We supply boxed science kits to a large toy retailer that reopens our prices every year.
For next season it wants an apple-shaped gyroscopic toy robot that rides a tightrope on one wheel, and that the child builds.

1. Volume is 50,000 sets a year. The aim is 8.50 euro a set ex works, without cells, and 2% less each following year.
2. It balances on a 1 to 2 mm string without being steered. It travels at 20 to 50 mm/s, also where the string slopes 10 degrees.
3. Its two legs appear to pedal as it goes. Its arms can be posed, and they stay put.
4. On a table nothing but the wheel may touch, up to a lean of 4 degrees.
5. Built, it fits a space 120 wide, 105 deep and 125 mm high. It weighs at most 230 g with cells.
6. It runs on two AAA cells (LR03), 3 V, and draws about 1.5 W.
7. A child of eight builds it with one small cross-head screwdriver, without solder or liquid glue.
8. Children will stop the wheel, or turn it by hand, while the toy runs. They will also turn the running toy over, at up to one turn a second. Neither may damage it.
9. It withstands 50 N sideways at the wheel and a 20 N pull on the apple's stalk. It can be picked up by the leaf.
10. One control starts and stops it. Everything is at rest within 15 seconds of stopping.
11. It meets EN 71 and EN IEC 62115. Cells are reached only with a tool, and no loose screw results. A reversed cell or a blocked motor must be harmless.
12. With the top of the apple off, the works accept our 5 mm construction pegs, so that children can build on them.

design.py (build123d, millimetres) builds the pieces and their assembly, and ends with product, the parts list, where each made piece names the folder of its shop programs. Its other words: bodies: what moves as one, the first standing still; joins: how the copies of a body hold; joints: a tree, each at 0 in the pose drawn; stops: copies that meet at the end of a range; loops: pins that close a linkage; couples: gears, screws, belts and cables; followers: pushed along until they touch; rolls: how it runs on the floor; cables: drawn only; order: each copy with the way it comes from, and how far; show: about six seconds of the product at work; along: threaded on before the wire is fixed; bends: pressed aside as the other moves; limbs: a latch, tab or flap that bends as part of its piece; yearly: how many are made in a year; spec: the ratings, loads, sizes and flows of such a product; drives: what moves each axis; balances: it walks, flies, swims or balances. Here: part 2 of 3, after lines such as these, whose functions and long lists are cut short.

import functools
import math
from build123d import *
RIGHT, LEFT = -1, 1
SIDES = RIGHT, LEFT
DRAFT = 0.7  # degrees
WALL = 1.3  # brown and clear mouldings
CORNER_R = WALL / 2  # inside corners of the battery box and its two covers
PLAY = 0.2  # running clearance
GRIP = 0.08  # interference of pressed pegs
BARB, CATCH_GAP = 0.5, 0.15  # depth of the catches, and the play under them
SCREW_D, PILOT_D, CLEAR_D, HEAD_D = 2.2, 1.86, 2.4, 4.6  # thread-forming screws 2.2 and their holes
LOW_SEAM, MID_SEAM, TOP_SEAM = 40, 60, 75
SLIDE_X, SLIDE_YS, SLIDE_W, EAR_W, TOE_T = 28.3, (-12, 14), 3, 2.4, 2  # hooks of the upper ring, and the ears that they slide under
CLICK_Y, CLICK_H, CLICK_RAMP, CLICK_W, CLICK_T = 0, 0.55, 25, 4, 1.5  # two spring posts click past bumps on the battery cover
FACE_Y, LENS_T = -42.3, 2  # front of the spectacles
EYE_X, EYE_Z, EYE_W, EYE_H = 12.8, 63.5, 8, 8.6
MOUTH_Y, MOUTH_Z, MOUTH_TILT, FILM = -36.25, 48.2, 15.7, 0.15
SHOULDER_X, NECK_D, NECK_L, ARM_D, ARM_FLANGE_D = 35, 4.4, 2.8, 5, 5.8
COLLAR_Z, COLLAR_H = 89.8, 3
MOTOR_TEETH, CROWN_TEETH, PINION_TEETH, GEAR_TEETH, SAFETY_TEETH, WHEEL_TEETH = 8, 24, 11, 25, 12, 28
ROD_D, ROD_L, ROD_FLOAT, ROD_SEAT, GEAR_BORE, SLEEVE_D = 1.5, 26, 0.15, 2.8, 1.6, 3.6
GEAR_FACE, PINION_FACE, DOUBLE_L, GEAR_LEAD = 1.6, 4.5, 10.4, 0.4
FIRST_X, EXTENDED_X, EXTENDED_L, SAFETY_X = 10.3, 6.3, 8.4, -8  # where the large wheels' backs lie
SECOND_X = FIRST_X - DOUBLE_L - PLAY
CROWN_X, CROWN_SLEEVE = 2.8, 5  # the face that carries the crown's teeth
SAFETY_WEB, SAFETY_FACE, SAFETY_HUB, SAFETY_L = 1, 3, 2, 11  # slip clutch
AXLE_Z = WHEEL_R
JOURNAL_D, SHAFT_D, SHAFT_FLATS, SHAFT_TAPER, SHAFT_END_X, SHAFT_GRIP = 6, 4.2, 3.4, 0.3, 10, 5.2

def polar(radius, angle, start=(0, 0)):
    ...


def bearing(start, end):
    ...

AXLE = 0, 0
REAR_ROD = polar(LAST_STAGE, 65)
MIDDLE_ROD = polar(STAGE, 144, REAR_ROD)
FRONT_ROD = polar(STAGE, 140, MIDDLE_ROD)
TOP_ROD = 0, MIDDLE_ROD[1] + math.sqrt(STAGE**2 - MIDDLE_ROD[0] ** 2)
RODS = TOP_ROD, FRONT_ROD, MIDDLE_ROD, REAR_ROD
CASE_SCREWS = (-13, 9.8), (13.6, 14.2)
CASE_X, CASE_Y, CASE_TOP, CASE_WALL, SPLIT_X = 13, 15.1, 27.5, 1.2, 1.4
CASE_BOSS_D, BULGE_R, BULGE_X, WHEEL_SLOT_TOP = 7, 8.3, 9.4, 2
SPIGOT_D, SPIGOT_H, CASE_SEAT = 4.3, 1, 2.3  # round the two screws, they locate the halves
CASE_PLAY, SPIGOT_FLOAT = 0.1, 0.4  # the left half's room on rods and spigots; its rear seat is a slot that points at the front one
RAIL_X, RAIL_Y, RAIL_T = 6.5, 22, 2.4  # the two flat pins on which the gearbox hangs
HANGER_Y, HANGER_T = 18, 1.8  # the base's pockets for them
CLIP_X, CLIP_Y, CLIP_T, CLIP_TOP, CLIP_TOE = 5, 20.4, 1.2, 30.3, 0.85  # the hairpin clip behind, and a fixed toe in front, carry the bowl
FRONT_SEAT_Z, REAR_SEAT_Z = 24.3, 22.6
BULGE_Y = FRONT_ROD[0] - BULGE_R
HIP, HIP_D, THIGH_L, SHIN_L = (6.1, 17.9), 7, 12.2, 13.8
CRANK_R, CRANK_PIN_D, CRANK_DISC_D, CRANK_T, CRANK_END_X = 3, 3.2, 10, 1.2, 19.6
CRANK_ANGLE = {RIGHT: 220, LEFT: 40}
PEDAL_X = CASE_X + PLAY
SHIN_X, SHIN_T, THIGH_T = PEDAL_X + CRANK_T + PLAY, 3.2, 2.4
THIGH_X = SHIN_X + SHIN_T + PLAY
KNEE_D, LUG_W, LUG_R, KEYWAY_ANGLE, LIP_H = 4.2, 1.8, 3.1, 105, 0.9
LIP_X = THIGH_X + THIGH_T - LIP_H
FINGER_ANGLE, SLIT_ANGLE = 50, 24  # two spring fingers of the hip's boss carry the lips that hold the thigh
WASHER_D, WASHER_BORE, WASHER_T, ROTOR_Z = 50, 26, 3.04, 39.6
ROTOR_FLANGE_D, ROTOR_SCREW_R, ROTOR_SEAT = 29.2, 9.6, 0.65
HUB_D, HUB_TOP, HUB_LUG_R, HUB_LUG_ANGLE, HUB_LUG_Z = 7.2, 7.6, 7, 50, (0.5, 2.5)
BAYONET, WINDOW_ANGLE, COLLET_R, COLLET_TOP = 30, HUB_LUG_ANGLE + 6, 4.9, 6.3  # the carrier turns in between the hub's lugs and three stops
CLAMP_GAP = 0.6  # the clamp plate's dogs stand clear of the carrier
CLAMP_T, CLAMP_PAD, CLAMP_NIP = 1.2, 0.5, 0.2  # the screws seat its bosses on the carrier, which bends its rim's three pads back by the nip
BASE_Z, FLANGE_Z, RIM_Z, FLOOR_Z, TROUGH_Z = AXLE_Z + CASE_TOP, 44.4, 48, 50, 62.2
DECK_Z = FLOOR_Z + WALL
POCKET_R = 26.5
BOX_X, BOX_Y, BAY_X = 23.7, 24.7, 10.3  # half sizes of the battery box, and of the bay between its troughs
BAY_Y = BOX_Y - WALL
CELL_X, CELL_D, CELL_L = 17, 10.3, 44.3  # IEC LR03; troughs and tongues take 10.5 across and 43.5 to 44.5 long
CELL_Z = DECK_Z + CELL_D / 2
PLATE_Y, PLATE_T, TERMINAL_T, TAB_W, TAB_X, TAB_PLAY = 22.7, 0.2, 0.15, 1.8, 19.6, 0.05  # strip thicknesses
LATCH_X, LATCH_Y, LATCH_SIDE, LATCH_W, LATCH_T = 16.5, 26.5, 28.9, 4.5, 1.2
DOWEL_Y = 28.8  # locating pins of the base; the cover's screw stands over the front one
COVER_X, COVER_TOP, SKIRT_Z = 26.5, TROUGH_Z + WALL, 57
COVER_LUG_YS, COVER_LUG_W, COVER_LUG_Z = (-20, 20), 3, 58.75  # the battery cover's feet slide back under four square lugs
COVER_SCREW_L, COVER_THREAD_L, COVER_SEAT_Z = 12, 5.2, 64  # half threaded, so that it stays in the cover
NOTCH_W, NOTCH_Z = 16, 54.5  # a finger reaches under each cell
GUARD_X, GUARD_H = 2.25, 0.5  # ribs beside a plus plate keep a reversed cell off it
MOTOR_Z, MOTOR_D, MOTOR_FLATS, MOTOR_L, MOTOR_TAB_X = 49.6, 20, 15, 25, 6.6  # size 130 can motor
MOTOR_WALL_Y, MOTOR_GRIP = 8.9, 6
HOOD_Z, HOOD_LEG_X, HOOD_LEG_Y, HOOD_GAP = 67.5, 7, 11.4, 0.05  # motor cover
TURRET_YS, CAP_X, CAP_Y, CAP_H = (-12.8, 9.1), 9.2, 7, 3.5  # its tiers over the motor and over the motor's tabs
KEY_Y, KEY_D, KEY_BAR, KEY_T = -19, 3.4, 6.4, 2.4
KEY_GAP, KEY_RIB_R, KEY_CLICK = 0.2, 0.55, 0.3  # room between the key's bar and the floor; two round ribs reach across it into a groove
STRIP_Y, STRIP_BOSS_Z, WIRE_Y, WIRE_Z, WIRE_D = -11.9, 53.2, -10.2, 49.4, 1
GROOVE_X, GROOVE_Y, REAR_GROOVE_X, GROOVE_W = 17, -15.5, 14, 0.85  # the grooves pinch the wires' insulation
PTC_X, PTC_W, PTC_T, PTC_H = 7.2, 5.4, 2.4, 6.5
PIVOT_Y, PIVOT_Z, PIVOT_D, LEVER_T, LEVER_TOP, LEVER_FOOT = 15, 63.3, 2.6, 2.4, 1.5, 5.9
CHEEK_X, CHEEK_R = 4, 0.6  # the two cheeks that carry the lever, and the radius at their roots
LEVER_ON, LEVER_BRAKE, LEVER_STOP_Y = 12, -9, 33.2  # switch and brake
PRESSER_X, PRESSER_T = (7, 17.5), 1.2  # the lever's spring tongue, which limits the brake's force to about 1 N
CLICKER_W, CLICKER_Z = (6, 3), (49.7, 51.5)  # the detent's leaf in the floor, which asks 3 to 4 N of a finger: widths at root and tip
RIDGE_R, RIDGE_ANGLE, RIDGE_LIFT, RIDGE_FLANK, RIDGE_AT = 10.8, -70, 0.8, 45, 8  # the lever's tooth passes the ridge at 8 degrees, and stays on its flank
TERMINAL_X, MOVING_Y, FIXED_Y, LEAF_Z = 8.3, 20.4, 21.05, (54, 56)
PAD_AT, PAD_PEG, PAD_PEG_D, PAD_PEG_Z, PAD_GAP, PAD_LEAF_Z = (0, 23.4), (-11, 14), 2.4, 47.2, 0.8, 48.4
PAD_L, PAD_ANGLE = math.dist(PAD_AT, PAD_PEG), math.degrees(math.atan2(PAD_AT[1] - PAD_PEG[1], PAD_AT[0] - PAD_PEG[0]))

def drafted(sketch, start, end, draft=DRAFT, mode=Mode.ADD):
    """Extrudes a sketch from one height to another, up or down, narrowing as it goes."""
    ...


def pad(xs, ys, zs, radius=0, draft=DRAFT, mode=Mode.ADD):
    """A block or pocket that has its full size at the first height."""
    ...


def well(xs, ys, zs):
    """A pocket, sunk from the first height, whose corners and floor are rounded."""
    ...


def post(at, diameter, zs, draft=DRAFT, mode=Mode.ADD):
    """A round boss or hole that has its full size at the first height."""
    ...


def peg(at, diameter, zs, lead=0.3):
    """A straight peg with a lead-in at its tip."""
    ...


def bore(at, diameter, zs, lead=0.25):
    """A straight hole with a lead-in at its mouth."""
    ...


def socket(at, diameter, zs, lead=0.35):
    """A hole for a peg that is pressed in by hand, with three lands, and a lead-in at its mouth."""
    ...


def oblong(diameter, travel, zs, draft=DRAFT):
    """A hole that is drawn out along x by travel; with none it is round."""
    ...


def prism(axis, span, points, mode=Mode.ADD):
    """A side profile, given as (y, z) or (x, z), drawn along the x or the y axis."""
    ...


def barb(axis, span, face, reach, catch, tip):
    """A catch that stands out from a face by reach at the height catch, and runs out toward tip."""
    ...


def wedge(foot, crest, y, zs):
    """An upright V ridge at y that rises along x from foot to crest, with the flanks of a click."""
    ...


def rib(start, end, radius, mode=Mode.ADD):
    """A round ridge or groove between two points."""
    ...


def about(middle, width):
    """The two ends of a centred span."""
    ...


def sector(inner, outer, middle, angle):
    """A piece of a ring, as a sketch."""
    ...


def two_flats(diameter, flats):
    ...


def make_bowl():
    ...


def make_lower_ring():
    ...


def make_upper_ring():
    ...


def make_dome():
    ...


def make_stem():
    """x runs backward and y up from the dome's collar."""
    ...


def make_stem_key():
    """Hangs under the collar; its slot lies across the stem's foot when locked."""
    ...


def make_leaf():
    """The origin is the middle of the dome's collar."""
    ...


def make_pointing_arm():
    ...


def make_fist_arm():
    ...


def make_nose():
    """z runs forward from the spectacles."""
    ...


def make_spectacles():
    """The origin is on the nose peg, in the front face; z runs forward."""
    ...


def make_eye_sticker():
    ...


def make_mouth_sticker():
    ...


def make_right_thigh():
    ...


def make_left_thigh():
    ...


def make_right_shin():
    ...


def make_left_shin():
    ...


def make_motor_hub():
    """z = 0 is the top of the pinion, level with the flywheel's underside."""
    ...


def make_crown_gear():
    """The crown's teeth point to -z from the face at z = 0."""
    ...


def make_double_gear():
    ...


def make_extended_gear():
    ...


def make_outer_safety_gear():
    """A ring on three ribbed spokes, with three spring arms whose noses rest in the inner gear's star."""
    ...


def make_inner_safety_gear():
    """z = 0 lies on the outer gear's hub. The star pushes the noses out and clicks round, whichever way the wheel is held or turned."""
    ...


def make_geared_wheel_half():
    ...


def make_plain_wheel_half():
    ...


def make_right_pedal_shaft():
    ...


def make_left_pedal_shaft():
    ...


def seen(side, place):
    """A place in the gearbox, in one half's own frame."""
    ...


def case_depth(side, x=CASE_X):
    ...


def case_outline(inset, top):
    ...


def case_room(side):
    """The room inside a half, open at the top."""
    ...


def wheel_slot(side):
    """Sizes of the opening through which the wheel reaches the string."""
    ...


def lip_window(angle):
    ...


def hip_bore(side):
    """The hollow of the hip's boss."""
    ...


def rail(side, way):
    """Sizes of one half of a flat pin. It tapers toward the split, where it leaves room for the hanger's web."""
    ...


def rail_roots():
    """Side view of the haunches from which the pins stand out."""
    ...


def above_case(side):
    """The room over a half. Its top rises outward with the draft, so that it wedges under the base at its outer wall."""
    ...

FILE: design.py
def case_clips(side):
    """Side view of the front toe and the rear hairpin clip, on which the bowl rests."""
    front, rear = (z - AXLE_Z - 0.05 for z in (FRONT_SEAT_Z, REAR_SEAT_Z))
    near, far = CASE_Y + 1, CLIP_Y - CLIP_T
    radius = (CLIP_Y - near) / 2
    bend = CLIP_TOP - AXLE_Z - radius
    toe = [(1 - CASE_Y, front), (BULGE_Y - CLIP_TOE, front), (BULGE_Y - CLIP_TOE, front - 0.4), (1 - CASE_Y, front - 5.6)]
    root = [(near, bend), (near, 13), (near + CLIP_T / 2, 13), (near + CLIP_T, 14.4), (near + CLIP_T, bend)]
    hook = [(far, bend), (far, rear - 2.2), (far + 0.8, rear - 2.2), (CLIP_Y + CLIP_TOE, rear - 0.3), (CLIP_Y + CLIP_TOE, rear), (CLIP_Y, rear), (CLIP_Y, bend)]
    with BuildSketch() as clips:
        for points in (toe, root, hook):
            Polygon(*[seen(side, p) for p in points][::-side], align=None)
        with Locations(seen(side, (near + radius, bend))):
            add(sector(radius - CLIP_T, radius, 90, 180))
    return clips.sketch


def gearbox_half(side):
    depth, floor, hip = case_depth(side), case_depth(side) - CASE_WALL, seen(side, HIP)
    gear_ends = {RIGHT: (CROWN_X - CROWN_SLEEVE, EXTENDED_X - EXTENDED_L, SECOND_X - DOUBLE_L, SAFETY_X - SAFETY_HUB),
                 LEFT: (FIRST_X - PLAY / 2, EXTENDED_X, FIRST_X, SAFETY_X + SAFETY_WEB + SAFETY_L)}[side]
    lip_z, bottom = case_depth(side, LIP_X), case_depth(side, ROD_L / 2 + ROD_FLOAT)
    hole, lead = {RIGHT: (ROD_D, 0.2), LEFT: (ROD_D + CASE_PLAY, 0.35)}[side]  # the rods stand snug in the right half, and the left one finds them
    with BuildPart() as half:
        drafted(case_outline(0, CASE_TOP + 0.5), 0, depth)
        add(above_case(side), mode=Mode.SUBTRACT)
        fillet(half.edges().group_by(Axis.Z)[-1].sort_by(Axis.Y)[:-1], 1.5)
        with BuildPart():
            post(seen(side, FRONT_ROD), 2 * BULGE_R, (0, case_depth(side, BULGE_X)))
            pad((-20, 20), (0, CASE_TOP - 0.5), (0, depth), draft=0, mode=Mode.INTERSECT)
        for at in CASE_SCREWS:
            with BuildPart() as boss:
                post(seen(side, at), CASE_BOSS_D, (0, depth))
                fillet(boss.edges().sort_by(Axis.Z)[-1], 0.6)
        drafted(case_clips(side), 0, case_depth(side, CLIP_X))
        with BuildPart():
            drafted(rail_roots(), 0, case_depth(side, RAIL_X))
            for way in SIDES:
                pad(*rail(side, way))
            add(above_case(side), mode=Mode.SUBTRACT)
        add(case_room(side), mode=Mode.SUBTRACT)
        pad(*wheel_slot(side), mode=Mode.SUBTRACT)
        for rod, x in zip(RODS, gear_ends):
            start = side * (x - SPLIT_X) + PLAY
            seat = max(start, bottom - ROD_SEAT)
            post(seen(side, rod), SLEEVE_D + 0.7, (floor, start))
            post(seen(side, rod), SLEEVE_D + 0.7, (depth, bottom + 1), 35)
            post(seen(side, rod), hole, (bottom, seat), 0, Mode.SUBTRACT)
            if start < seat:
                post(seen(side, rod), hole, (seat, start), -DRAFT, Mode.SUBTRACT)
            post(seen(side, rod), hole + 2 * lead, (start, start + lead), 45, Mode.SUBTRACT)
        post(AXLE, JOURNAL_D + 2.5, (floor, floor - 1.6), 0)
        bore(AXLE, JOURNAL_D + PLAY, (depth, floor - 1.6))
        post(hip, HIP_D, (depth, lip_z + LIP_H))
        add(hip_bore(side), mode=Mode.SUBTRACT)
        with Locations(hip):
            for angle in (0, 180):
                drafted(sector(HIP_D / 2 - 1, HIP_D / 2 + 0.45, angle, FINGER_ANGLE - 4), lip_z, lip_z + LIP_H, 15)
                drafted(sector(1.4, HIP_D / 2 - 1.2, angle, FINGER_ANGLE + SLIT_ANGLE), lip_z + LIP_H, lip_z - 0.3, 0, Mode.SUBTRACT)
                for way in SIDES:
                    slit = sector(HIP_D / 2 - 1.5, HIP_D / 2 + 0.3, angle + way * (FINGER_ANGLE + SLIT_ANGLE) / 2, SLIT_ANGLE)
                    drafted(slit, lip_z + LIP_H, depth + 0.4, mode=Mode.SUBTRACT)
                drafted(lip_window(angle), floor, depth, 0, Mode.SUBTRACT)
        for at, travel in zip(CASE_SCREWS, (0, SPIGOT_FLOAT)):
            if side == RIGHT:
                peg(seen(side, at), SPIGOT_D, (0, -SPIGOT_H), 0.25)
                bore(seen(side, at), PILOT_D, (-SPIGOT_H, 5.5), 0.15)
                post(seen(side, at), 4, (depth, 6.7), mode=Mode.SUBTRACT)
            else:
                with Locations(Location((*at, 0), bearing(*CASE_SCREWS))):
                    oblong(SPIGOT_D + CASE_PLAY, travel, (0, SPIGOT_H + 0.1), 0)
                    oblong(SPIGOT_D + CASE_PLAY + 0.3, travel, (0, 0.15), 45)  # lead-in
                    oblong(CLEAR_D, travel, (0, CASE_SEAT), 0)
                    oblong(HEAD_D - 0.05, travel / 2, (depth, CASE_SEAT))
    return half.part


def make_right_gearbox_half():
    return gearbox_half(RIGHT)


def make_left_gearbox_half():
    return gearbox_half(LEFT)


# Flywheel: z = 0 is the underside of the lower washer

ROTOR_SCREWS = [polar(ROTOR_SCREW_R, 120 * k) for k in range(3)]


def make_flywheel_washer():
    with BuildPart() as washer:
        with BuildSketch():
            Circle(WASHER_D / 2)
            Circle(WASHER_BORE / 2, mode=Mode.SUBTRACT)
        extrude(amount=WASHER_T)
    return washer.part


def make_flywheel_carrier():
    under, seat = HUB_LUG_Z[1], 2 * WASHER_T
    web, top, rim_r = under + WALL, seat + 1.2, WASHER_BORE / 2 - 0.25
    with BuildPart() as carrier:
        post((0, 0), ROTOR_FLANGE_D, (seat, top), 0)
        post((0, 0), 2 * rim_r + 0.1, (seat, under))
        for k in range(3):  # skirts that reach into the lower washer
            drafted(sector(rim_r - 1.1, rim_r, 60 + 120 * k, 68), under, CLAMP_GAP - PLAY)
        for k in range(6):  # ribs on which both washers are pressed
            peg(polar((WASHER_BORE + GRIP) / 2 - 0.5, 30 + 60 * k), 1, (seat, CLAMP_GAP - PLAY), 0.2)
        post((0, 0), WASHER_BORE - 2.8, (top, web), mode=Mode.SUBTRACT)
        for at in ROTOR_SCREWS:
            post(at, 4.8, (web, top))
            post(at, PILOT_D + 0.05, (under, top), mode=Mode.SUBTRACT)
            post(at, PILOT_D + 0.5, (under, under + 0.25), 45, Mode.SUBTRACT)
        with PolarLocations(0, 6, 30):
            pad((HUB_LUG_R + 0.8, WASHER_BORE / 2 - 1), about(0, 1.2), (web, top - 1.2), draft=0)
        post((0, 0), 2 * COLLET_R, (web, COLLET_TOP))  # collet, which grips the hub
        bore((0, 0), HUB_D - 0.06, (COLLET_TOP, under))
        for k in range(3):  # the hub's lugs pass here
            drafted(sector(2, HUB_LUG_R + 0.15, 60 - BAYONET + 120 * k, WINDOW_ANGLE), COLLET_TOP, under, mode=Mode.SUBTRACT)
    return carrier.part


def make_clamp_plate():
    """As moulded, with its pads just touching the lower washer. Between the screws its rim is a spring that takes up the sheet's gauge."""
    face, back = -CLAMP_PAD, -CLAMP_PAD - CLAMP_T
    boss_top, dog_top = HUB_LUG_Z[1] - CLAMP_NIP, HUB_LUG_Z[1] - CLAMP_GAP
    with BuildPart() as plate:
        post((0, 0), ROTOR_FLANGE_D, (face, back), 0)
        for k, at in enumerate(ROTOR_SCREWS):
            peg(at, WASHER_BORE - 2 * ROTOR_SCREW_R - 0.1, (face, boss_top))
            drafted(sector(HUB_D / 2 + 0.1, HUB_LUG_R + 0.3, 120 * k, 119 - HUB_LUG_ANGLE), face, dog_top, 0)  # drive dogs, which also lock the bayonet
            drafted(sector(WASHER_BORE / 2 + 0.4, ROTOR_FLANGE_D / 2, 60 + 120 * k, 10), face, 0, 0)  # pads
            post(at, HEAD_D, (back, ROTOR_SEAT), 0, Mode.SUBTRACT)
            post(at, CLEAR_D, (ROTOR_SEAT, boss_top), 0, Mode.SUBTRACT)
        bore((0, 0), 6, (face, back))
    return plate.part


# Core

def latch_places():
    """The six latches between base and battery box: a place, whose +y looks outward, and the arm's distance along it."""
    ends = [(Location((x, 0, 0), turn), LATCH_Y) for x in (-LATCH_X, LATCH_X) for turn in (0, 180)]
    return ends + [(Location((0, 0, 0), turn), LATCH_SIDE) for turn in (90, -90)]


def latch_window(reach):
    """Sizes of the opening under a latch's catch; it runs out up the arm."""
    return about(0, LATCH_W + 0.3), (reach - 1, reach + 0.2), (FLANGE_Z, DECK_Z + CATCH_GAP)


def hanger_pockets():
    """Plan sizes of the four pockets for the gearbox's pins: one on each side of a web at the split, in front and behind."""
    return [((SPLIT_X + side * WALL / 2, side * (RAIL_X + 0.3)), (way * (HANGER_Y - 0.3), way * (RAIL_Y + 0.1))) for side in SIDES for way in SIDES]


def make_base():
    flange_top, ledge, outer = FLANGE_Z + WALL, BASE_Z - RAIL_T, RAIL_Y + HANGER_T
    with BuildPart() as base:
        for end in (RIM_Z, BASE_Z):
            post((0, 0), 2 * (POCKET_R + WALL), (FLANGE_Z, end))
        fillet(base.edges().sort_by(Axis.Z)[0], 1.8)
        pad((-26, 26), (-26, 26), (FLANGE_Z, flange_top), 2, 0)
        for place, reach in latch_places():
            with Locations(place):
                pad(about(0, 9), (24, reach + LATCH_T), (FLANGE_Z, flange_top), draft=0)
                pad(about(0, 9), (reach, reach + LATCH_T), (flange_top, DECK_Z + 1.8))
                barb("x", about(0, LATCH_W), reach, -BARB - 0.1, DECK_Z + CATCH_GAP, DECK_Z + 1.8)
                pad(*latch_window(reach), mode=Mode.SUBTRACT)
        for way in SIDES:
            post((0, way * DOWEL_Y), 4.4, (FLANGE_Z, RIM_Z))
            bore((0, way * DOWEL_Y), 2.1, (RIM_Z, FLANGE_Z))
            pad(about(0, 2 * RAIL_X), (way * HANGER_Y, way * outer), (BASE_Z, ledge - HANGER_T))  # hanger
            brace = [(outer - 0.5, ledge - HANGER_T), (outer + 3.9, BASE_Z + 0.2), (DOWEL_Y + 0.6, BASE_Z + 4), (DOWEL_Y + 0.8, FLANGE_Z), (outer - 0.5, FLANGE_Z)]
            for side in SIDES:  # two ribs carry it up the drum
                with BuildPart():
                    prism("x", about(0, 2 * RAIL_X), [(way * y, z) for y, z in brace])
                    pad(about(side * (RAIL_X - 1.5), 1.9), (way * HANGER_Y, way * (DOWEL_Y + 2)), (FLANGE_Z, ledge - HANGER_T), mode=Mode.INTERSECT)
        with BuildPart(mode=Mode.SUBTRACT) as pocket:
            post((0, 0), 2 * POCKET_R, (RIM_Z, BASE_Z + WALL))
            fillet(pocket.edges().sort_by(Axis.Z)[0], 0.6)
        with BuildSketch() as opening:
            Circle(15)
            Rectangle(17, 28)
        drafted(opening.sketch, BASE_Z, BASE_Z + WALL, 0, Mode.SUBTRACT)
        for xs, ys in hanger_pockets():
            mouth = math.copysign(RAIL_X, xs[1])
            pad(xs, ys, (BASE_Z + WALL, ledge), mode=Mode.SUBTRACT)
            prism("y", (ys[0], math.copysign(RAIL_Y, ys[1])), [(0.9 * mouth, ledge), (mouth, ledge - 0.4), (mouth, ledge)], Mode.SUBTRACT)  # lead-in
    return base.part


def detent_tooth(crest, way, angle, height, slope):
    """A wedge on a ray from the lever's pivot, with its rounded crest at that radius; way is 1 if it points outward."""
    flank, round_r = math.radians(slope), 0.3
    apex = crest + way * round_r * (1 / math.cos(flank) - 1)
    foot, half = apex - way * height, height / math.tan(flank)
    with BuildSketch() as tooth:
        with BuildLine():
            FilletPolyline((foot, -half), (apex, 0), (foot, half), radius=round_r)
            Line((foot, half), (foot, -half))
        make_face()
    return Rot(0, 0, angle) * tooth.sketch


def clicker():
    """The detent's leaf with its ridge. It bends about its root so that the ridge gives way along a ray from the lever's pivot."""
    with BuildPart() as leaf:
        with BuildSketch(Plane.YZ):
            with Locations((PIVOT_Y, PIVOT_Z)):
                add(detent_tooth(RIDGE_R, -1, RIDGE_ANGLE, 1.2, RIDGE_FLANK))
            front, rear = (vertices().sort_by(Axis.X)[k] for k in (0, -1))
            Polygon((front.X, FLOOR_Z + 1), (rear.X, FLOOR_Z + 1), (rear.X, rear.Y), (front.X, front.Y), align=None)
        extrude(amount=CLICKER_W[1] / 2, both=True)
        root, tip = (width / 2 for width in CLICKER_W)
        half = [(root, MOTOR_WALL_Y - 0.5), (root, MOTOR_WALL_Y), (tip, front.X), (tip, rear.X)]
        drafted(Face(Wire.make_polygon(half + [(-x, y) for x, y in reversed(half)])), *CLICKER_Z, 0)
    return leaf.part


def make_battery_box():
    cheek_top = PIVOT_Z + PIVOT_D / 2
    cut = dict(draft=0, mode=Mode.SUBTRACT)
    through = FLOOR_Z - CORNER_R, DECK_Z + CORNER_R
    down = math.radians(LEVER_BRAKE)
    stop_z = PIVOT_Z + (LEVER_STOP_Y - PIVOT_Y) * math.tan(down) - LEVER_FOOT / math.cos(down)
    with BuildPart() as box:
        with BuildSketch() as floor:
            Circle(POCKET_R + WALL)
            RectangleRounded(2 * BOX_X, 2 * BOX_Y, CORNER_R + WALL)
            for place, reach in latch_places():
                with Locations(place * Pos(0, reach - 2.1)):
                    Rectangle(9, 4)
            SlotOverall(2 * DOWEL_Y + 5, 5, rotation=90)
            Rectangle(6 + 2 * WALL, LEVER_STOP_Y, align=(Align.CENTER, Align.MIN))
        pad(about(0, 4 * BOX_X), about(0, 4 * BOX_Y), (FLOOR_Z, DECK_Z), draft=0)
        pad((-BOX_X, BOX_X), (-BOX_Y, BOX_Y), (DECK_Z, TROUGH_Z), CORNER_R + WALL)
        drafted(two_flats(MOTOR_D + 2.8, 2 * MOTOR_WALL_Y), FLOOR_Z, MOTOR_Z - 1.2, 0)  # the motor's seat hangs under the floor
        fillet([edge for face in box.faces() for root in face.inner_wires() for edge in root.edges()], CORNER_R)
        drafted(floor.sketch, RIM_Z, TROUGH_Z, 0, Mode.INTERSECT)
        with BuildSketch() as skirt:
            Circle(POCKET_R + WALL)
            Circle(POCKET_R, mode=Mode.SUBTRACT)
            with GridLocations(32, 44, 2, 2):  # the wires pass here
                Rectangle(8, 9, mode=Mode.SUBTRACT)
        drafted(skirt.sketch, RIM_Z, FLOOR_Z, 0)
        for way in SIDES:
            post((0, way * DOWEL_Y), 2.05, (FLOOR_Z, RIM_Z - 2.2))
            post((0, way * DOWEL_Y), 1.94, (RIM_Z - 2.2, RIM_Z - 2.5), 35)

        # troughs, motor pocket and the two bays
        for side in SIDES:
            well(about(side * CELL_X, CELL_D + 0.7), about(0, 2 * BAY_Y + 0.27), (TROUGH_Z, DECK_Z))
            well(about(0, 2 * BAY_X + 0.2), (side * (MOTOR_WALL_Y - 0.1), side * (BAY_Y + 0.1)), (TROUGH_Z, DECK_Z))
        well(about(0, 2 * BAY_X + 0.2), about(0, MOTOR_FLATS + 0.5), (TROUGH_Z, DECK_Z))
        with BuildPart(mode=Mode.SUBTRACT) as seat:
            drafted(two_flats(MOTOR_D + PLAY, MOTOR_FLATS + PLAY), DECK_Z + CORNER_R, MOTOR_Z, 0)
            fillet(seat.edges() - seat.edges().group_by(Axis.Z)[-1], CORNER_R)
        rib_x, rib_y = (size / 2 + 0.5 - GRIP / 2 for size in (MOTOR_D, MOTOR_FLATS))
        for at in [(-rib_x, 0), (rib_x, 0), *[(x, y) for x in (-4.5, 4.5) for y in (-rib_y, rib_y)]]:  # ribs that grip the motor
            post(at, 1, (MOTOR_Z, MOTOR_Z + MOTOR_GRIP), 0)
            post(at, 1, (MOTOR_Z + MOTOR_GRIP, TROUGH_Z - 0.5))
        post((0, 0), 2 * HUB_LUG_R + 0.6, (DECK_Z, MOTOR_Z - 1.2), **cut)
        for side in SIDES:
            for way in SIDES:
                for x in about(side * CELL_X, 7.2) + (side * CELL_X,):  # ribs behind the plates
                    pad(about(x, 1.2), (way * PLATE_Y, way * (BAY_Y + 0.5)), (DECK_Z, TROUGH_Z - 0.3))
                pad(about(side * TAB_X, TAB_W - GRIP), (way * PLATE_Y, way * (PLATE_Y - PLATE_T - TAB_PLAY)), through, **cut)
                pad(about(side * CELL_X, 4), about(way * 15, 1), (DECK_Z, DECK_Z - 0.3), **cut)  # polarity signs, as IEC 62115 asks
                prism("y", about(way * 4, 1.2), [(side * x, z) for x, z in ((BOX_X - 0.5, DECK_Z), (POCKET_R + 0.8, DECK_Z), (BOX_X - 0.5, NOTCH_Z))])  # gussets
            pad(about(side * CELL_X, 1), about(side * 15, 4), (DECK_Z, DECK_Z - 0.3), **cut)
            for xs in ((CELL_X - GUARD_X - 2, CELL_X - GUARD_X), (TAB_X + TAB_W / 2 + 0.15, BOX_X - 0.6)):
                pad([side * x for x in xs], (side * (PLATE_Y - PLATE_T - GUARD_H - 0.06), side * (BAY_Y + 0.5)), (DECK_Z, TROUGH_Z - 0.3))
            pad((side * (CELL_X + 2), side * (BOX_X + 3)), about(0, NOTCH_W), (TROUGH_Z, NOTCH_Z), draft=10, mode=Mode.SUBTRACT)
            for y in COVER_LUG_YS:
                lug = [(BOX_X - 0.5, COVER_LUG_Z), (COVER_X - WALL - PLAY, COVER_LUG_Z), (COVER_X - WALL - PLAY, TROUGH_Z - 1.9), (BOX_X - 0.5, TROUGH_Z - 0.3)]
                prism("y", about(y, COVER_LUG_W), [(side * x, z) for x, z in lug])
                pad((side * (BOX_X - 0.6), side * (BOX_X + 0.12)), about(y, COVER_LUG_W), (COVER_LUG_Z, FLOOR_Z))
        post((0, -DOWEL_Y), 4.8, (DECK_Z, SKIRT_Z))
        pad(about(0, 1.4), (-DOWEL_Y, 0.5 - BOX_Y), (DECK_Z, SKIRT_Z - 0.5))
        post((0, -DOWEL_Y), PILOT_D, (SKIRT_Z, DECK_Z), mode=Mode.SUBTRACT)
        post((0, -DOWEL_Y), PILOT_D + 0.5, (SKIRT_Z, SKIRT_Z - 0.25), 45, Mode.SUBTRACT)

        # rear bay: lever, detent, terminals and brake
        pad(about(0, 6), (BAY_Y - 1, BOX_Y + 1), (TROUGH_Z, DECK_Z), mode=Mode.SUBTRACT)
        pad(about(0, 6 + WALL), (LEVER_STOP_Y - WALL, LEVER_STOP_Y), (DECK_Z, stop_z))  # the lever's lower stop
        for side in SIDES:
            pad((side * 3, side * (3 + WALL)), (BOX_Y - 0.5, LEVER_STOP_Y), (DECK_Z, stop_z + 2))
            pad((side * CHEEK_X, side * (CHEEK_X + 1.4)), (MOTOR_WALL_Y - 0.5, PIVOT_Y + 3), (DECK_Z, cheek_top))
            flanks = [box.faces().sort_by_distance((side * x, PIVOT_Y, CELL_Z))[0] for x in (CHEEK_X, CHEEK_X + 1.4)]
            roots = [edge for flank in flanks for edge in flank.edges() if edge.center().Z < TROUGH_Z and edge.center().Y < PIVOT_Y]
            fillet(roots, CHEEK_R)
            pad(about(side * HOOD_LEG_X, 3.2), (HOOD_LEG_Y - 2, HOOD_LEG_Y + 0.05), through, 0.3, **cut)
        with BuildSketch(Plane.YZ):
            with Locations((PIVOT_Y, PIVOT_Z + 2)):
                SlotCenterToCenter(4, PIVOT_D + PLAY / 2, rotation=90)
        extrude(amount=CHEEK_X + 2, both=True, mode=Mode.SUBTRACT)
        pad(about(0, 2 * CHEEK_X), (MOTOR_WALL_Y + 0.1, FIXED_Y + 0.2), through, CORNER_R, **cut)
        add(clicker())
        for side, y in ((LEFT, MOVING_Y), (RIGHT, FIXED_Y)):
            pad((side * TERMINAL_X, side * (BAY_X + 0.1)), (y - 3.2, y + 0.5), (TROUGH_Z, DECK_Z), mode=Mode.SUBTRACT)  # flat seat of the short leg
            pad((side * (TERMINAL_X + TAB_W / 2), side * (BAY_X + 0.5)), (y + TERMINAL_T, y + 1.4), (DECK_Z, LEAF_Z[1]))
            pad((side * (TERMINAL_X - TAB_W / 2), side * (BAY_X - 0.3)), (y - 3, y - 0.1), (DECK_Z, DECK_Z + 1.8), 0.5)  # inside of the L-shaped groove
            pad(about(side * TERMINAL_X, TAB_W - GRIP), (y - TAB_PLAY, y + TERMINAL_T), through, **cut)
            for way in SIDES:  # groove for a switch wire
                pad(about(side * REAR_GROOVE_X, 1.4), about((y + PLATE_Y) / 2 + way * (GROOVE_W + 1) / 2, 1), (FLOOR_Z, FLOOR_Z - 1.4), draft=0)
        pad(about(0, 3.4), (FIXED_Y - 0.6, PAD_AT[1] + 1.8), through, 0.8, **cut)
        peg(PAD_PEG, PAD_PEG_D, (FLOOR_Z, PAD_PEG_Z))

        # front bay: fuse pocket, motor leads, wire cover and key
        pad((PTC_X - PTC_W / 2 - 1.3, BAY_X + 0.5), (WIRE_Y - PTC_T / 2 - 1.4, 0.5 - MOTOR_WALL_Y), (DECK_Z, DECK_Z + 2.6))
        pad(about(PTC_X, PTC_W + 2 * PLAY), about(WIRE_Y, PTC_T + PLAY), (DECK_Z + 2.6, DECK_Z), mode=Mode.SUBTRACT)
        post((PTC_X, WIRE_Y), 1.4, through, **cut)
        pad((0.1 - BAY_X, 0.8 - MOTOR_TAB_X), about(WIRE_Y, 1.6), through, **cut)
        post((0, STRIP_Y), 6.8, (DECK_Z, STRIP_BOSS_Z + WALL))
        post((0, STRIP_Y), 4.6, (FLOOR_Z, STRIP_BOSS_Z), mode=Mode.SUBTRACT)
        post((0, STRIP_Y), CLEAR_D, (STRIP_BOSS_Z, STRIP_BOSS_Z + WALL), **cut)
        add(key_slot(*through), mode=Mode.SUBTRACT)
        groove_z = FLOOR_Z + KEY_CLICK - KEY_RIB_R
        rib((-KEY_BAR / 2, KEY_Y, groove_z), (KEY_BAR / 2, KEY_Y, groove_z), KEY_RIB_R + 0.05, Mode.SUBTRACT)  # the key clicks in here
        for side in SIDES:
            pad((side * 2, side * 3.2), about(KEY_Y + side * (KEY_T / 2 + 0.55), 1), (FLOOR_Z, FLOOR_Z - 1.2), draft=0)  # the key stops here
            for way in SIDES:  # groove for a motor lead
                pad(about(side * GROOVE_X + way * (GROOVE_W + 1) / 2, 1), (GROOVE_Y - 0.6, GROOVE_Y + 1), (FLOOR_Z, FLOOR_Z - 1.4), draft=0)
    return box.part


def key_slot(start, end):
    with BuildPart() as slot:
        post((0, KEY_Y), KEY_D + 0.1, (start, end), 0)
        pad(about(0, KEY_T + PLAY), about(KEY_Y, KEY_BAR + PLAY), (start, end), draft=0)
    return slot.part


def cover_window(side, y):
    """Plan sizes of the opening over a foot of the battery cover."""
    return (side * (BOX_X + 0.1), side * (COVER_X - WALL + 0.15)), about(y, COVER_LUG_W + 0.25)

def make_battery_cover():
    """It is set down ahead of its place and slid back; the screw then keeps its four feet under the box's lugs."""
    front, inner, foot_top = -DOWEL_Y - 1, COVER_X - WALL, COVER_LUG_Z - 0.05
    rim = [(0, front), (19, front), (COVER_X, -BOX_Y - WALL), (COVER_X, BOX_Y)]
    with BuildPart() as cover:
        with BuildSketch() as plan:
            Polygon(*rim, (BAY_X + 1.5, BOX_Y), (BAY_X + 1.5, -BOX_Y - PLAY), (0, -BOX_Y - PLAY), align=None)
            with Locations([(SLIDE_X - SLIDE_W / 2, y) for y in SLIDE_YS]):  # ears for the upper ring's hooks
                Rectangle(2 * SLIDE_W + 0.4, EAR_W)
            mirror(about=Plane.YZ)
            fillet([vertices().sort_by_distance((side * BAY_X, -BOX_Y))[0] for side in SIDES], CORNER_R + WALL)
        drafted(plan.sketch, TROUGH_Z, COVER_TOP, 0)
        with BuildSketch() as skirt:
            Polygon(*rim, (inner, BOX_Y), (inner, -BOX_Y - 0.5), (18.7, front + WALL), (0, front + WALL), align=None)
            mirror(about=Plane.YZ)
        drafted(skirt.sketch, TROUGH_Z, SKIRT_Z)
        ceiling = cover.faces().sort_by_distance((CELL_X, 0, TROUGH_Z))[0]
        fillet([edge for edge in ceiling.edges() if edge.is_interior], CORNER_R)  # outside, the edge stays square: the upper ring's hooks stand on it
        for side in SIDES:
            for y in COVER_LUG_YS:
                near, far = about(y, COVER_LUG_W)
                xs = side * (BOX_X + 0.2), side * (inner + 0.5)
                pad(xs, (near - WALL, near + 0.1), (TROUGH_Z, SKIRT_Z))  # stop
                pad((side * (BOX_X + 0.27), xs[1]), (near - 0.5, far), (foot_top, SKIRT_Z), draft=0)
                pad(*cover_window(side, y), (COVER_TOP, foot_top), mode=Mode.SUBTRACT)
            for y in SLIDE_YS:
                pad((side * (BOX_X - 2.5), side * (BOX_X - 1.3)), about(y, 6), (TROUGH_Z, TROUGH_Z - 1.6))  # inside the trough's wall: the foot can't spread
                ridge = [(BOX_X - 4, COVER_TOP), (SLIDE_X + SLIDE_W / 2, COVER_TOP), (SLIDE_X, COVER_TOP + 2.2), (BOX_X - 1, COVER_TOP + 2.2)]
                prism("y", about(y, 1.2), [(side * x, z) for x, z in ridge])
            wedge(side * COVER_X, side * (COVER_X + CLICK_H), CLICK_Y, (TROUGH_Z, COVER_TOP))
            for y in (-8, 12):  # sockets for the kit's construction pegs, each with a gusset
                post((side * 18.5, y), 7.6, (COVER_TOP, COVER_TOP + 5))
                prism("x", about(side * 18.5, 1.1), [(y - 3, COVER_TOP), (y - 3, COVER_TOP + 4.2), (y - 7.5, COVER_TOP)])
                post((side * 18.5, y), 5.1, (COVER_TOP + 5, COVER_TOP), mode=Mode.SUBTRACT)
        screw = 0, -DOWEL_Y
        post(screw, 7.2, (TROUGH_Z, COVER_TOP + 3))
        post(screw, 5.3, (TROUGH_Z, SKIRT_Z))
        post(screw, HEAD_D + 0.2, (COVER_TOP + 3, COVER_SEAT_Z), mode=Mode.SUBTRACT)
        post(screw, SCREW_D + 0.5, (SKIRT_Z, COVER_SEAT_Z - WALL), mode=Mode.SUBTRACT)  # the undone screw's thread lies here
        post(screw, PILOT_D, (COVER_SEAT_Z - WALL, COVER_SEAT_Z), 0, Mode.SUBTRACT)  # it cuts its way through this web, which then keeps it
    return cover.part


def hood_window(side):
    """Plan sizes of the opening over a catch of the motor cover."""
    return about(side * HOOD_LEG_X, 2.6), (HOOD_LEG_Y - 0.1, HOOD_LEG_Y + 2.2)


def is_sharp(edge, part):
    """Whether the two faces at an edge meet at an angle."""
    one, other = (face.normal_at(edge @ 0.5) for face in part.faces() if edge in face.edges())
    return one.get_angle(other) > 30


def hood(inset, radius):
    """The motor cover's three tiers as one solid, inset from its outer face, with its edges rounded by radius."""
    half, front, rear = BAY_X + WALL - inset, TURRET_YS[0] + inset, TURRET_YS[1] - inset
    roof, shoulder = HOOD_Z - inset, MOTOR_Z + MOTOR_L + PLAY + WALL - inset
    with BuildPart() as tiers:
        pad((-half, half), (inset - BOX_Y, BOX_Y - inset), (TROUGH_Z, roof))
        pad((-half, half), (front, rear), (TROUGH_Z, shoulder))
        pad((inset - CAP_X, CAP_X - inset), (front, CAP_Y - inset), (TROUGH_Z, shoulder + CAP_H))
        fillet([tiers.edges().sort_by_distance((side * CAP_X, CAP_Y, shoulder + CAP_H / 2))[0] for side in SIDES], radius + 0.3)
        fillet([edge for edge in tiers.edges() if edge.is_interior], CORNER_R)
        fillet([edge for edge in tiers.edges() if edge.center().Z > TROUGH_Z + 1 and is_sharp(edge, tiers.part)], radius)
    return tiers.part


def make_motor_cover():
    ceiling, on = HOOD_Z - WALL, math.radians(LEVER_ON)
    stop_y = PIVOT_Y + ((ceiling - PIVOT_Z) * math.cos(on) - LEVER_TOP) / math.sin(on)
    with BuildPart() as cover:
        add(hood(0, WALL))
        add(hood(WALL, CORNER_R), mode=Mode.SUBTRACT)
        for side in SIDES:
            pad((side * CHEEK_X, side * (CHEEK_X + WALL)), about(PIVOT_Y, 5), (ceiling, PIVOT_Z + PIVOT_D / 2 + 0.05))  # keeps the lever's pins in
            pad(about(side * HOOD_LEG_X, 3), (HOOD_LEG_Y - 1.4, HOOD_LEG_Y + 0.1), (ceiling, FLOOR_Z - 1.7))
            barb("x", about(side * HOOD_LEG_X, 2.4), HOOD_LEG_Y, BARB + 0.3, FLOOR_Z - HOOD_GAP, FLOOR_Z - 1.7)
            pad(*hood_window(side), (ceiling, HOOD_Z), draft=0, mode=Mode.SUBTRACT)
            for way in SIDES:  # ribs that locate it in the two bays
                pad(about(side * 5, 1.1), (way * (BAY_Y - 1.5), way * (BAY_Y + 0.08)), (ceiling, TROUGH_Z - 1.5))
        pad(about(0, LEVER_T + 0.8), (stop_y, BOX_Y + 1), (TROUGH_Z, HOOD_Z), draft=0, mode=Mode.SUBTRACT)
        pad(about(0, 2 * CHEEK_X - 0.6), (HOOD_LEG_Y, PIVOT_Y + 3), (ceiling, HOOD_Z), draft=0, mode=Mode.SUBTRACT)  # window over the lever's hub
        add(key_slot(ceiling, HOOD_Z), mode=Mode.SUBTRACT)
    return cover.part


def make_cover_key():
    """y runs up from the underside of the battery box's floor."""
    head, foot, rib_y = HOOD_Z - FLOOR_Z, -KEY_GAP - 1.4, KEY_CLICK - KEY_RIB_R
    with BuildPart() as key:
        rib((0, foot, 0), (0, head, 0), KEY_D / 2)
        pad(about(0, KEY_BAR), (foot, -KEY_GAP), about(0, KEY_T), 0.4, 0)
        for way in SIDES:
            rib((way * 2, rib_y, 0), (way * 2.8, rib_y, 0), KEY_RIB_R)
        pad((-5, 5), (head, head + 5), about(0, 1.8), 0.8, 0)
        add(Solid.make_cylinder(2.9, 1.2, Plane((0, head, 0), z_dir=(0, 1, 0))))
    return key.part


def make_wire_cover():
    """The origin is under its screw, on the underside of the battery box's floor."""
    top, bottom = WIRE_Z - WIRE_D / 2 - 0.1 - FLOOR_Z, -2.35
    with BuildPart() as strip:
        pad((-11.5, 11.5), (-2, -MOTOR_WALL_Y - STRIP_Y - 0.1), (bottom, top), 0.5, 0)
        pad((-11.5, 11.5), (-2, -0.8), (top, 0), 0.5, 0)
        post((0, 0), 4.4, (bottom, STRIP_BOSS_Z - FLOOR_Z))
        bore((0, 0), PILOT_D, (STRIP_BOSS_Z - FLOOR_Z, bottom))
    return strip.part


def make_switch_lever():
    """The origin is the pivot; x runs backward and y up."""
    tip, nose = 30.5, (4.35, -9.2)  # the nose presses the moving terminal 0.75 back
    free, root = PRESSER_X
    back, slot_top = PRESSER_T - LEVER_FOOT, 2 * PRESSER_T - LEVER_FOOT
    with BuildPart() as lever:
        with BuildSketch():
            Polygon((-2, 0), (-1, -10), nose, (nose[0] - 0.4, slot_top), (root, slot_top), (root, back), (free, back), (free, -LEVER_FOOT),
                    (root + 2, -LEVER_FOOT), (22, -2.4), (26.5, -1.1), (tip, -0.7), (tip, LEVER_TOP), (0, LEVER_TOP), align=None)
            fillet(vertices().group_by(Axis.X)[-1], 0.9)
            fillet(vertices().filter_by(lambda corner: abs(corner.X - root) < 0.01), 0.5)
            fillet(vertices().sort_by_distance((nose[0] - 0.4, slot_top))[0], 1)
            Circle(2.4)
            add(detent_tooth(RIDGE_R + RIDGE_LIFT, 1, RIDGE_ANGLE - RIDGE_AT, 2.4, RIDGE_FLANK + 8))
        extrude(amount=LEVER_T / 2, both=True)
        for way in SIDES:
            post((0, 0), 3.6, (0, way * (CHEEK_X - 0.05)))
            peg((0, 0), PIVOT_D, (0, way * (CHEEK_X + 1.7)))
    return lever.part


def make_brake_pad():
    """The origin is its eye, on the underside of the battery box's floor; x runs along the leaf."""
    leaf, face = PAD_LEAF_Z - FLOOR_Z, ROTOR_Z + 2 * WASHER_T + PAD_GAP - FLOOR_Z
    with BuildPart() as brake:
        post((PAD_L, 0), 2.6, (leaf, PIVOT_Z - LEVER_FOOT - FLOOR_Z))
        fillet(brake.edges().sort_by(Axis.Z)[-1], 1)
        post((PAD_L, 0), 3.6, (leaf + 0.9, face), 0)
        pad((0, PAD_L), about(0, 2.6), (leaf, leaf + 0.9), draft=0)
        post((0, 0), 4.6, (PAD_PEG_Z - FLOOR_Z, 0), 0)
        socket((0, 0), PAD_PEG_D, (0, PAD_PEG_Z - FLOOR_Z))
    return brake.part


# Contacts: flat in the xy plane, with y up from the top of the floor and the tab on x = 0

TAB_HOLE_D, TAB_HOLE_Y, PLATE_TAB, TERMINAL_TAB, TAB_BARB, CONTACT_CORNER = 0.8, -3.2, 5.3, 4.3, 0.25, 0.1
PLATE_X, PLATE_W, PLATE_H = TAB_X - CELL_X, 9.6, 10.7
PLUS_EDGES, MINUS_EDGES = (0.15 - PLATE_X - GUARD_X, TAB_W / 2), about(PLATE_X, PLATE_W)
TONGUE_W, TONGUE_TIP, TONGUE_ROOT, TONGUE_L, TONGUE_ANGLE, TONGUE_R = 3.2, 1.2, 8.8, 5.5, 9, 0.8  # free, it stands 2.2 proud
TONGUE_GAP, TONGUE_SILL, TONGUE_RELIEF, RELIEF_R = 1.6, 2.4, 0.4, 0.3  # the slots beside it end in round corners beyond its root
MOVING_L, FIXED_L, TERMINAL_LEG, TERMINAL_R, LEG_START = 9.5, 8.5, 2.2, 0.6, 1.15


def tab_outline(length):
    """From its left root round to its right one. The barbs cut through the slot and catch under the floor."""
    half = [(TAB_W / 2, -length), (TAB_W / 2, -WALL - 1.1), (TAB_W / 2 + TAB_BARB, -WALL - CATCH_GAP), (TAB_W / 2, -WALL - CATCH_GAP)]
    return [(-x, y) for x, y in reversed(half)] + half + [(TAB_W / 2, 0)]


def plate_outline(left, right):
    """A plate between two edges; the right one may be in line with the tab's."""
    corners = [(right, 0), (right, PLATE_H), (left, PLATE_H), (left, 0), (-TAB_W / 2, 0)]
    return tab_outline(PLATE_TAB) + corners if right > TAB_W / 2 else tab_outline(PLATE_TAB)[:-1] + corners[1:]


def terminal_outline(length, leg=0):
    """leg is the flat length of the short leg of the L."""
    low, high = (z - DECK_Z for z in LEAF_Z)
    return [*tab_outline(TERMINAL_TAB), (LEG_START + leg, 0), (LEG_START + leg, high), (-length, high), (-length, low), (-TAB_W / 2, low)]


def tongue_window():
    """The opening round the minus plate's tongue, from the left of its root to the right."""
    top = TONGUE_ROOT + TONGUE_RELIEF
    half = [(TONGUE_TIP / 2 + TONGUE_GAP, TONGUE_SILL), (TONGUE_W / 2 + TONGUE_GAP, top), (TONGUE_W / 2, top)]
    return [(PLATE_X - x, y) for x, y in reversed(half)] + [(PLATE_X + x, y) for x, y in half]


def contact(outline, thickness):
    with BuildPart() as blank:
        with BuildSketch():
            Polygon(*outline, align=None)
            fillet(vertices(), CONTACT_CORNER)
            with Locations((0, TAB_HOLE_Y)):
                Circle(TAB_HOLE_D / 2, mode=Mode.SUBTRACT)
        extrude(amount=thickness)
    return blank.part


def make_plus_plate():
    return contact(plate_outline(*PLUS_EDGES), PLATE_T)


def make_minus_plate():
    centre = TONGUE_ROOT, PLATE_T + TONGUE_R
    with BuildPart() as plate:
        add(contact(plate_outline(*MINUS_EDGES), PLATE_T))
        with BuildSketch():
            Polygon(*tongue_window(), *[(x, TONGUE_ROOT) for x in reversed(about(PLATE_X, TONGUE_W))], align=None)
            fillet(vertices().filter_by(lambda corner: abs(corner.Y - TONGUE_ROOT) > 0.01), RELIEF_R)
        extrude(amount=PLATE_T, mode=Mode.SUBTRACT)
        with BuildSketch(Plane.YZ.offset(PLATE_X)):
            with Locations(centre):
                add(sector(TONGUE_R, TONGUE_R + PLATE_T, -90 - TONGUE_ANGLE / 2, TONGUE_ANGLE))
        extrude(amount=TONGUE_W / 2, both=True)
        with BuildSketch(Plane((PLATE_X, *polar(TONGUE_R, -90 - TONGUE_ANGLE, centre))).rotated((-TONGUE_ANGLE, 0, 0))):
            Polygon((-TONGUE_W / 2, 0), (-TONGUE_TIP / 2, -TONGUE_L), (TONGUE_TIP / 2, -TONGUE_L), (TONGUE_W / 2, 0), align=None)
        extrude(amount=-PLATE_T)
    return plate.part


def terminal(length, way):
    """An L: the long leg is the contact leaf, and the short one, bent toward way along z, holds it in its groove."""
    high, inside = LEAF_Z[1] - DECK_Z, TERMINAL_T * (1 + way) / 2
    centre = LEG_START, inside + way * TERMINAL_R
    with BuildPart() as strip:
        add(contact(terminal_outline(length), TERMINAL_T))
        pad((LEG_START - 0.2, LEG_START), (0, high), (0, TERMINAL_T), draft=0)
        with BuildSketch(Plane.XZ.offset(-high)):
            with Locations(centre):
                add(sector(TERMINAL_R, TERMINAL_R + TERMINAL_T, -way * 45, 90))
                with Locations((TERMINAL_R + TERMINAL_T / 2, way * TERMINAL_LEG / 2)):
                    Rectangle(TERMINAL_T, TERMINAL_LEG)
        extrude(amount=high)
    return strip.part


def make_moving_terminal():
    return terminal(MOVING_L, 1)


def make_fixed_terminal():
    return terminal(FIXED_L, -1)


# Bought parts

def make_motor():
    with BuildPart() as motor:
        drafted(two_flats(MOTOR_D, MOTOR_FLATS), 0, 5 - MOTOR_L, 0)
        fillet(motor.edges().group_by(Axis.Z)[-1], 0.9)
        drafted(two_flats(MOTOR_D - 1, MOTOR_FLATS - 1), 5 - MOTOR_L, -MOTOR_L, 0)  # end cap
        post((0, 0), 6, (0, 1.6), 0)
        post((0, 0), 10, (-MOTOR_L, -MOTOR_L - 2), 0)
        post((0, 0), 2.04, (1.6, -2.6), 0, Mode.SUBTRACT)
        for side in SIDES:
            pad(about(side * MOTOR_TAB_X, 0.4), (-1, 1), (-MOTOR_L, -MOTOR_L - 3), draft=0)
    return motor.part


def make_motor_shaft():
    with BuildPart() as shaft:
        peg((0, 0), 2, (-2.5, 9.5), 0.2)
        with PolarLocations(1, 10):  # straight knurl
            pad(about(0, 0.2), about(0, 0.25), (4, 9.5), draft=0, mode=Mode.SUBTRACT)
    return shaft.part


def make_ptc_fuse():
    with BuildPart() as fuse:
        pad(about(0, PTC_W), about(0, PTC_T), (0, PTC_H), draft=0)
        fillet(fuse.edges().filter_by(Axis.Y), 1.2)
        post((0, 0), 0.5, (WIRE_Z - DECK_Z - 0.3, PTC_H + 2.5), 0)  # leads
    return fuse.part


def make_cell():
    with BuildPart() as cell:
        post((0, 0), CELL_D, (0, CELL_L - 1.2), 0)
        chamfer(cell.edges().filter_by(GeomType.CIRCLE), 0.4)
        post((0, 0), 3.7, (CELL_L - 1.2, CELL_L), 0)
    return cell.part


def make_sleeve(length, thickness):
    """Silicone tube, as it sits stretched over a tab and its wire."""
    with BuildPart() as sleeve:
        with BuildSketch():
            SlotOverall(TAB_W + 1.1, thickness + 1.4)
            Rectangle(TAB_W - GRIP, thickness - GRIP, mode=Mode.SUBTRACT)
        extrude(amount=-length)
    return sleeve.part


def make_rod():
    with BuildPart() as rod:
        post((0, 0), ROD_D, (0, ROD_L), 0)
        chamfer(rod.edges().filter_by(GeomType.CIRCLE), 0.15)
    return rod.part


def make_screw(length, thread=None):
    major, neck = SCREW_D / 2, 0.75
    if thread:
        shank = [(0.8, -length), (major, 0.6 - length), (major, thread - length), (neck, thread - length), (neck, 0)]
    else:
        shank = [(0.2, -length), (major, 1.76 - length), (major, 0)]
    with BuildPart() as screw:
        with BuildSketch(Plane.XZ):
            Polygon((0, -length), *shank, (2.1, 0), (2.1, 1.06), (1.4, 1.83), (0, 1.83), align=None)
        revolve(axis=Axis.Z)
        for turn in (0, 90):  # cross recess
            with Locations(Rot(0, 0, turn)):
                prism("y", about(0, 0.5), [(-1.1, 1.83), (0, 0.5), (1.1, 1.83)], Mode.SUBTRACT)
    return screw.part


# Placing

def across(x, place, way=1, angle=0):
    """On an axis across the robot, at a place in the gearbox: z points to the side way, and x lies at angle from backward toward up."""
    return Plane((x, place[0], place[1] + AXLE_Z), x_dir=(0, *polar(1, angle)), z_dir=(way, 0, 0)).location


def spot(place, x=0):
    """A place in the gearbox as a point of the robot."""
    return [x, place[0], place[1] + AXLE_Z]


def meshed(place, count, mate, mate_count, mate_angle):
    """The angle at which a gear stands in mesh with its mate."""
    line = bearing(mate, place)
    return line + 180 + (180 + (line - mate_angle) * mate_count) / count


def ankle(side):
    return polar(CRANK_R, CRANK_ANGLE[side])


def knee(side):
    reach = math.dist(HIP, ankle(side))
    spread = math.degrees(math.acos((THIGH_L**2 + reach**2 - SHIN_L**2) / (2 * THIGH_L * reach)))
    return polar(THIGH_L, bearing(HIP, ankle(side)) - spread, HIP)


def facing(x, y, z, way):
    """Upright, with z along way in y."""
    return Plane((x, y, z), x_dir=(-way, 0, 0), z_dir=(0, way, 0)).location


WHEEL_ANGLE = CRANK_ANGLE[RIGHT]
SAFETY_ANGLE = meshed(REAR_ROD, SAFETY_TEETH, AXLE, WHEEL_TEETH, WHEEL_ANGLE)
SECOND_ANGLE = meshed(MIDDLE_ROD, PINION_TEETH, REAR_ROD, GEAR_TEETH, SAFETY_ANGLE)
EXTENDED_ANGLE = meshed(FRONT_ROD, PINION_TEETH, MIDDLE_ROD, GEAR_TEETH, SECOND_ANGLE)
FIRST_ANGLE = meshed(MIDDLE_ROD, PINION_TEETH, FRONT_ROD, GEAR_TEETH, EXTENDED_ANGLE)
CROWN_ANGLE = meshed(TOP_ROD, PINION_TEETH, MIDDLE_ROD, GEAR_TEETH, FIRST_ANGLE)
ROTOR_ANGLE = (180 + (90 - CROWN_ANGLE) * CROWN_TEETH) / MOTOR_TEETH
ROTOR = Location((0, 0, ROTOR_Z), ROTOR_ANGLE)
TAB_Y, SLEEVE_Z = PLATE_Y - PLATE_T / 2, WIRE_Z - 0.6
CELL_END = PLATE_Y - PLATE_T - CELL_L

if __name__ == "__main__":
    screw, washer, double_gear, cell, rod, eye = make_screw(6.5), make_flywheel_washer(), make_double_gear(), make_cell(), make_rod(), make_eye_sticker()
    plus_plate, minus_plate = make_plus_plate(), make_minus_plate()
    long_sleeve, short_sleeve = make_sleeve(3, PLATE_T), make_sleeve(2, TERMINAL_T)
    motor_place = Location((0, 0, MOTOR_Z), (180, 0, 0))
    assembly = Compound(children=[
        make_battery_box(),  # Battery box-1
        make_base(),  # Base-1
        make_battery_cover(),  # Battery cover-1
        make_motor_cover(),  # Motor cover-1
        facing(0, KEY_Y, FLOOR_Z, -1) * make_cover_key(),  # Cover key-1
        Pos(0, STRIP_Y, FLOOR_Z) * make_wire_cover(),  # Wire cover-1
        Pos(0, PIVOT_Y, PIVOT_Z) * Plane.YZ.location * make_switch_lever(),  # Switch lever-1
        Location((*PAD_PEG, FLOOR_Z), PAD_ANGLE) * make_brake_pad(),  # Brake pad-1
        facing(TERMINAL_X, MOVING_Y + TERMINAL_T, DECK_Z, -1) * make_moving_terminal(),  # Moving terminal-1
        facing(-TERMINAL_X, FIXED_Y, DECK_Z, 1) * make_fixed_terminal(),  # Fixed terminal-1
        *[Rot(0, 0, turn) * facing(TAB_X, PLATE_Y, DECK_Z, -1) * plus_plate for turn in (0, 180)],  # Plus plate
        *[Rot(0, 0, turn) * facing(TAB_X, -PLATE_Y, DECK_Z, 1) * minus_plate for turn in (0, 180)],  # Minus plate
        *[Pos(side * TAB_X, way * TAB_Y, SLEEVE_Z) * long_sleeve for side in SIDES for way in SIDES],  # Plate sleeve
        *[Pos(side * TERMINAL_X, y + TERMINAL_T / 2, SLEEVE_Z) * short_sleeve for side, y in ((LEFT, MOVING_Y), (RIGHT, FIXED_Y))],  # Terminal sleeve
        *[Rot(0, 0, turn) * facing(CELL_X, CELL_END, CELL_Z, 1) * cell for turn in (0, 180)],  # Cell
        Pos(PTC_X, WIRE_Y, DECK_Z) * make_ptc_fuse(),  # PTC fuse-1
        motor_place * make_motor(),  # Motor-1
        motor_place * make_motor_shaft(),  # Motor shaft-1
        ROTOR * make_motor_hub(),  # Motor hub-1
        ROTOR * make_flywheel_carrier(),  # Flywheel carrier-1
        *[ROTOR * Pos(0, 0, k * WASHER_T) * washer for k in range(2)],  # Flywheel washer
        ROTOR * make_clamp_plate(),  # Clamp plate-1
        *[ROTOR * Location((*at, ROTOR_SEAT), (180, 0, 0)) * screw for at in ROTOR_SCREWS],  # Screw
        *[across(SPLIT_X + CASE_SEAT, at) * screw for at in CASE_SCREWS],  # Screw
        Pos(0, STRIP_Y, STRIP_BOSS_Z + WALL) * screw,  # Screw-6
        Pos(0, -DOWEL_Y, COVER_SEAT_Z) * make_screw(COVER_SCREW_L, COVER_THREAD_L),  # Cover screw-1
        across(SPLIT_X, AXLE, RIGHT, 180) * make_right_gearbox_half(),  # Right gearbox half-1
        across(SPLIT_X, AXLE, LEFT) * make_left_gearbox_half(),  # Left gearbox half-1
        *[across(-ROD_L / 2, at) * rod for at in RODS],  # Gear rod
        across(CROWN_X, TOP_ROD, LEFT, CROWN_ANGLE) * make_crown_gear(),  # Crown gear-1
        across(FIRST_X, MIDDLE_ROD, RIGHT, FIRST_ANGLE) * double_gear,  # Double gear-1
        across(EXTENDED_X, FRONT_ROD, RIGHT, EXTENDED_ANGLE) * make_extended_gear(),  # Extended gear-1
        across(SECOND_X, MIDDLE_ROD, RIGHT, SECOND_ANGLE) * double_gear,  # Double gear-2
        across(SAFETY_X, REAR_ROD, LEFT, SAFETY_ANGLE) * make_outer_safety_gear(),  # Outer safety gear-1
        across(SAFETY_X + SAFETY_WEB, REAR_ROD, LEFT, SAFETY_ANGLE) * make_inner_safety_gear(),  # Inner safety gear-1
        across(0, AXLE, RIGHT, WHEEL_ANGLE) * make_geared_wheel_half(),  # Geared wheel half-1
        across(0, AXLE, LEFT, WHEEL_ANGLE) * make_plain_wheel_half(),  # Plain wheel half-1
        across(-PEDAL_X, AXLE, LEFT, CRANK_ANGLE[RIGHT]) * make_right_pedal_shaft(),  # Right pedal shaft-1
        across(PEDAL_X, AXLE, RIGHT, CRANK_ANGLE[LEFT]) * make_left_pedal_shaft(),  # Left pedal shaft-1
        across(-THIGH_X, HIP, RIGHT, bearing(HIP, knee(RIGHT))) * make_right_thigh(),  # Right thigh-1
        across(THIGH_X, HIP, LEFT, bearing(HIP, knee(LEFT))) * make_left_thigh(),  # Left thigh-1
        across(-SHIN_X, ankle(RIGHT), RIGHT, bearing(ankle(RIGHT), knee(RIGHT)) + 90) * make_right_shin(),  # Right shin-1
        across(SHIN_X, ankle(LEFT), LEFT, bearing(ankle(LEFT), knee(LEFT)) - 90) * make_left_shin(),  # Left shin-1
        make_bowl(),  # Bowl-1
        make_lower_ring(),  # Lower ring-1
        make_upper_ring(),  # Upper ring-1
        make_dome(),  # Dome-1
        Pos(0, 0, COLLAR_Z) * Plane.YZ.location * make_stem(),  # Stem-1
        Pos(0, 0, COLLAR_Z - COLLAR_H) * make_stem_key(),  # Stem key-1
        Pos(0, 0, COLLAR_Z) * make_leaf(),  # Leaf-1
        facing(-SHOULDER_X, 0, LOW_SEAM, 1) * make_pointing_arm(),  # Pointing arm-1
        facing(SHOULDER_X, 0, LOW_SEAM, 1) * Rot(0, 0, 180) * make_fist_arm(),  # Fist arm-1
        facing(0, FACE_Y, MID_SEAM, -1) * make_spectacles(),  # Spectacles-1
        facing(0, FACE_Y, MID_SEAM, -1) * make_nose(),  # Nose-1
        *[facing(side * EYE_X, FACE_Y + 0.5, EYE_Z, -1) * eye for side in SIDES],  # Eye sticker
        facing(0, MOUTH_Y, MOUTH_Z, -1) * Rot(MOUTH_TILT, 0, 0) * make_mouth_sticker(),  # Mouth sticker-1
    ])

GREEN, BROWN, WHITE = "#a9cf0b plastic", "#5c251c plastic", "#dcdcd8 plastic"
MOULDED = {
    ("ABS", GREEN): ["Bowl", "Lower ring", "Upper ring", "Dome", "Stem key", "Leaf", "Pointing arm", "Fist arm", "Nose",
                     "Right thigh", "Left thigh", "Right shin", "Left shin"],
    ("ABS", BROWN): ["Battery box", "Base", "Battery cover", "Motor cover", "Stem"],
    ("PC", "clear"): ["Right gearbox half", "Left gearbox half", "Flywheel carrier", "Clamp plate", "Switch lever", "Cover key", "Wire cover", "Spectacles"],
    ("acetal (POM)", WHITE): ["Motor hub", "Crown gear", "Double gear", "Extended gear", "Outer safety gear", "Inner safety gear",
                              "Geared wheel half", "Plain wheel half", "Right pedal shaft", "Left pedal shaft", "Brake pad"],
}
MOTOR = "small brushed DC motor 130, 3 V, 12000 rpm, knurled shaft"


def made(names, material, finish, **more):
    return {name: {"folder": name.lower().replace(" ", "_"), "material": material, "finish": finish, **more} for name in names}


def copies(name, *numbers):
    return [f"{name}-{number}" for number in numbers]


def hinge(name, on, moves, at, axis=(1, 0, 0), **more):
    return {"name": name, "type": "hinge", "on": on, "moves": moves, "at": at, "axis": axis, **more}


def limb(name, of, box, at, axis, angle):
    return {"name": name, "of": of, "box": box, "at": at, "axis": axis, "range": [0, angle]}


def mesh(follows, drive, ratio, *between):
    return {"follows": follows, "drive": drive, "ratio": -ratio, "between": between}


def put(names, way=None, travel=None, **more):
    return {"put": [names] if isinstance(names, str) else names, **({"from": way, "travel": travel} if way else {}), **more}
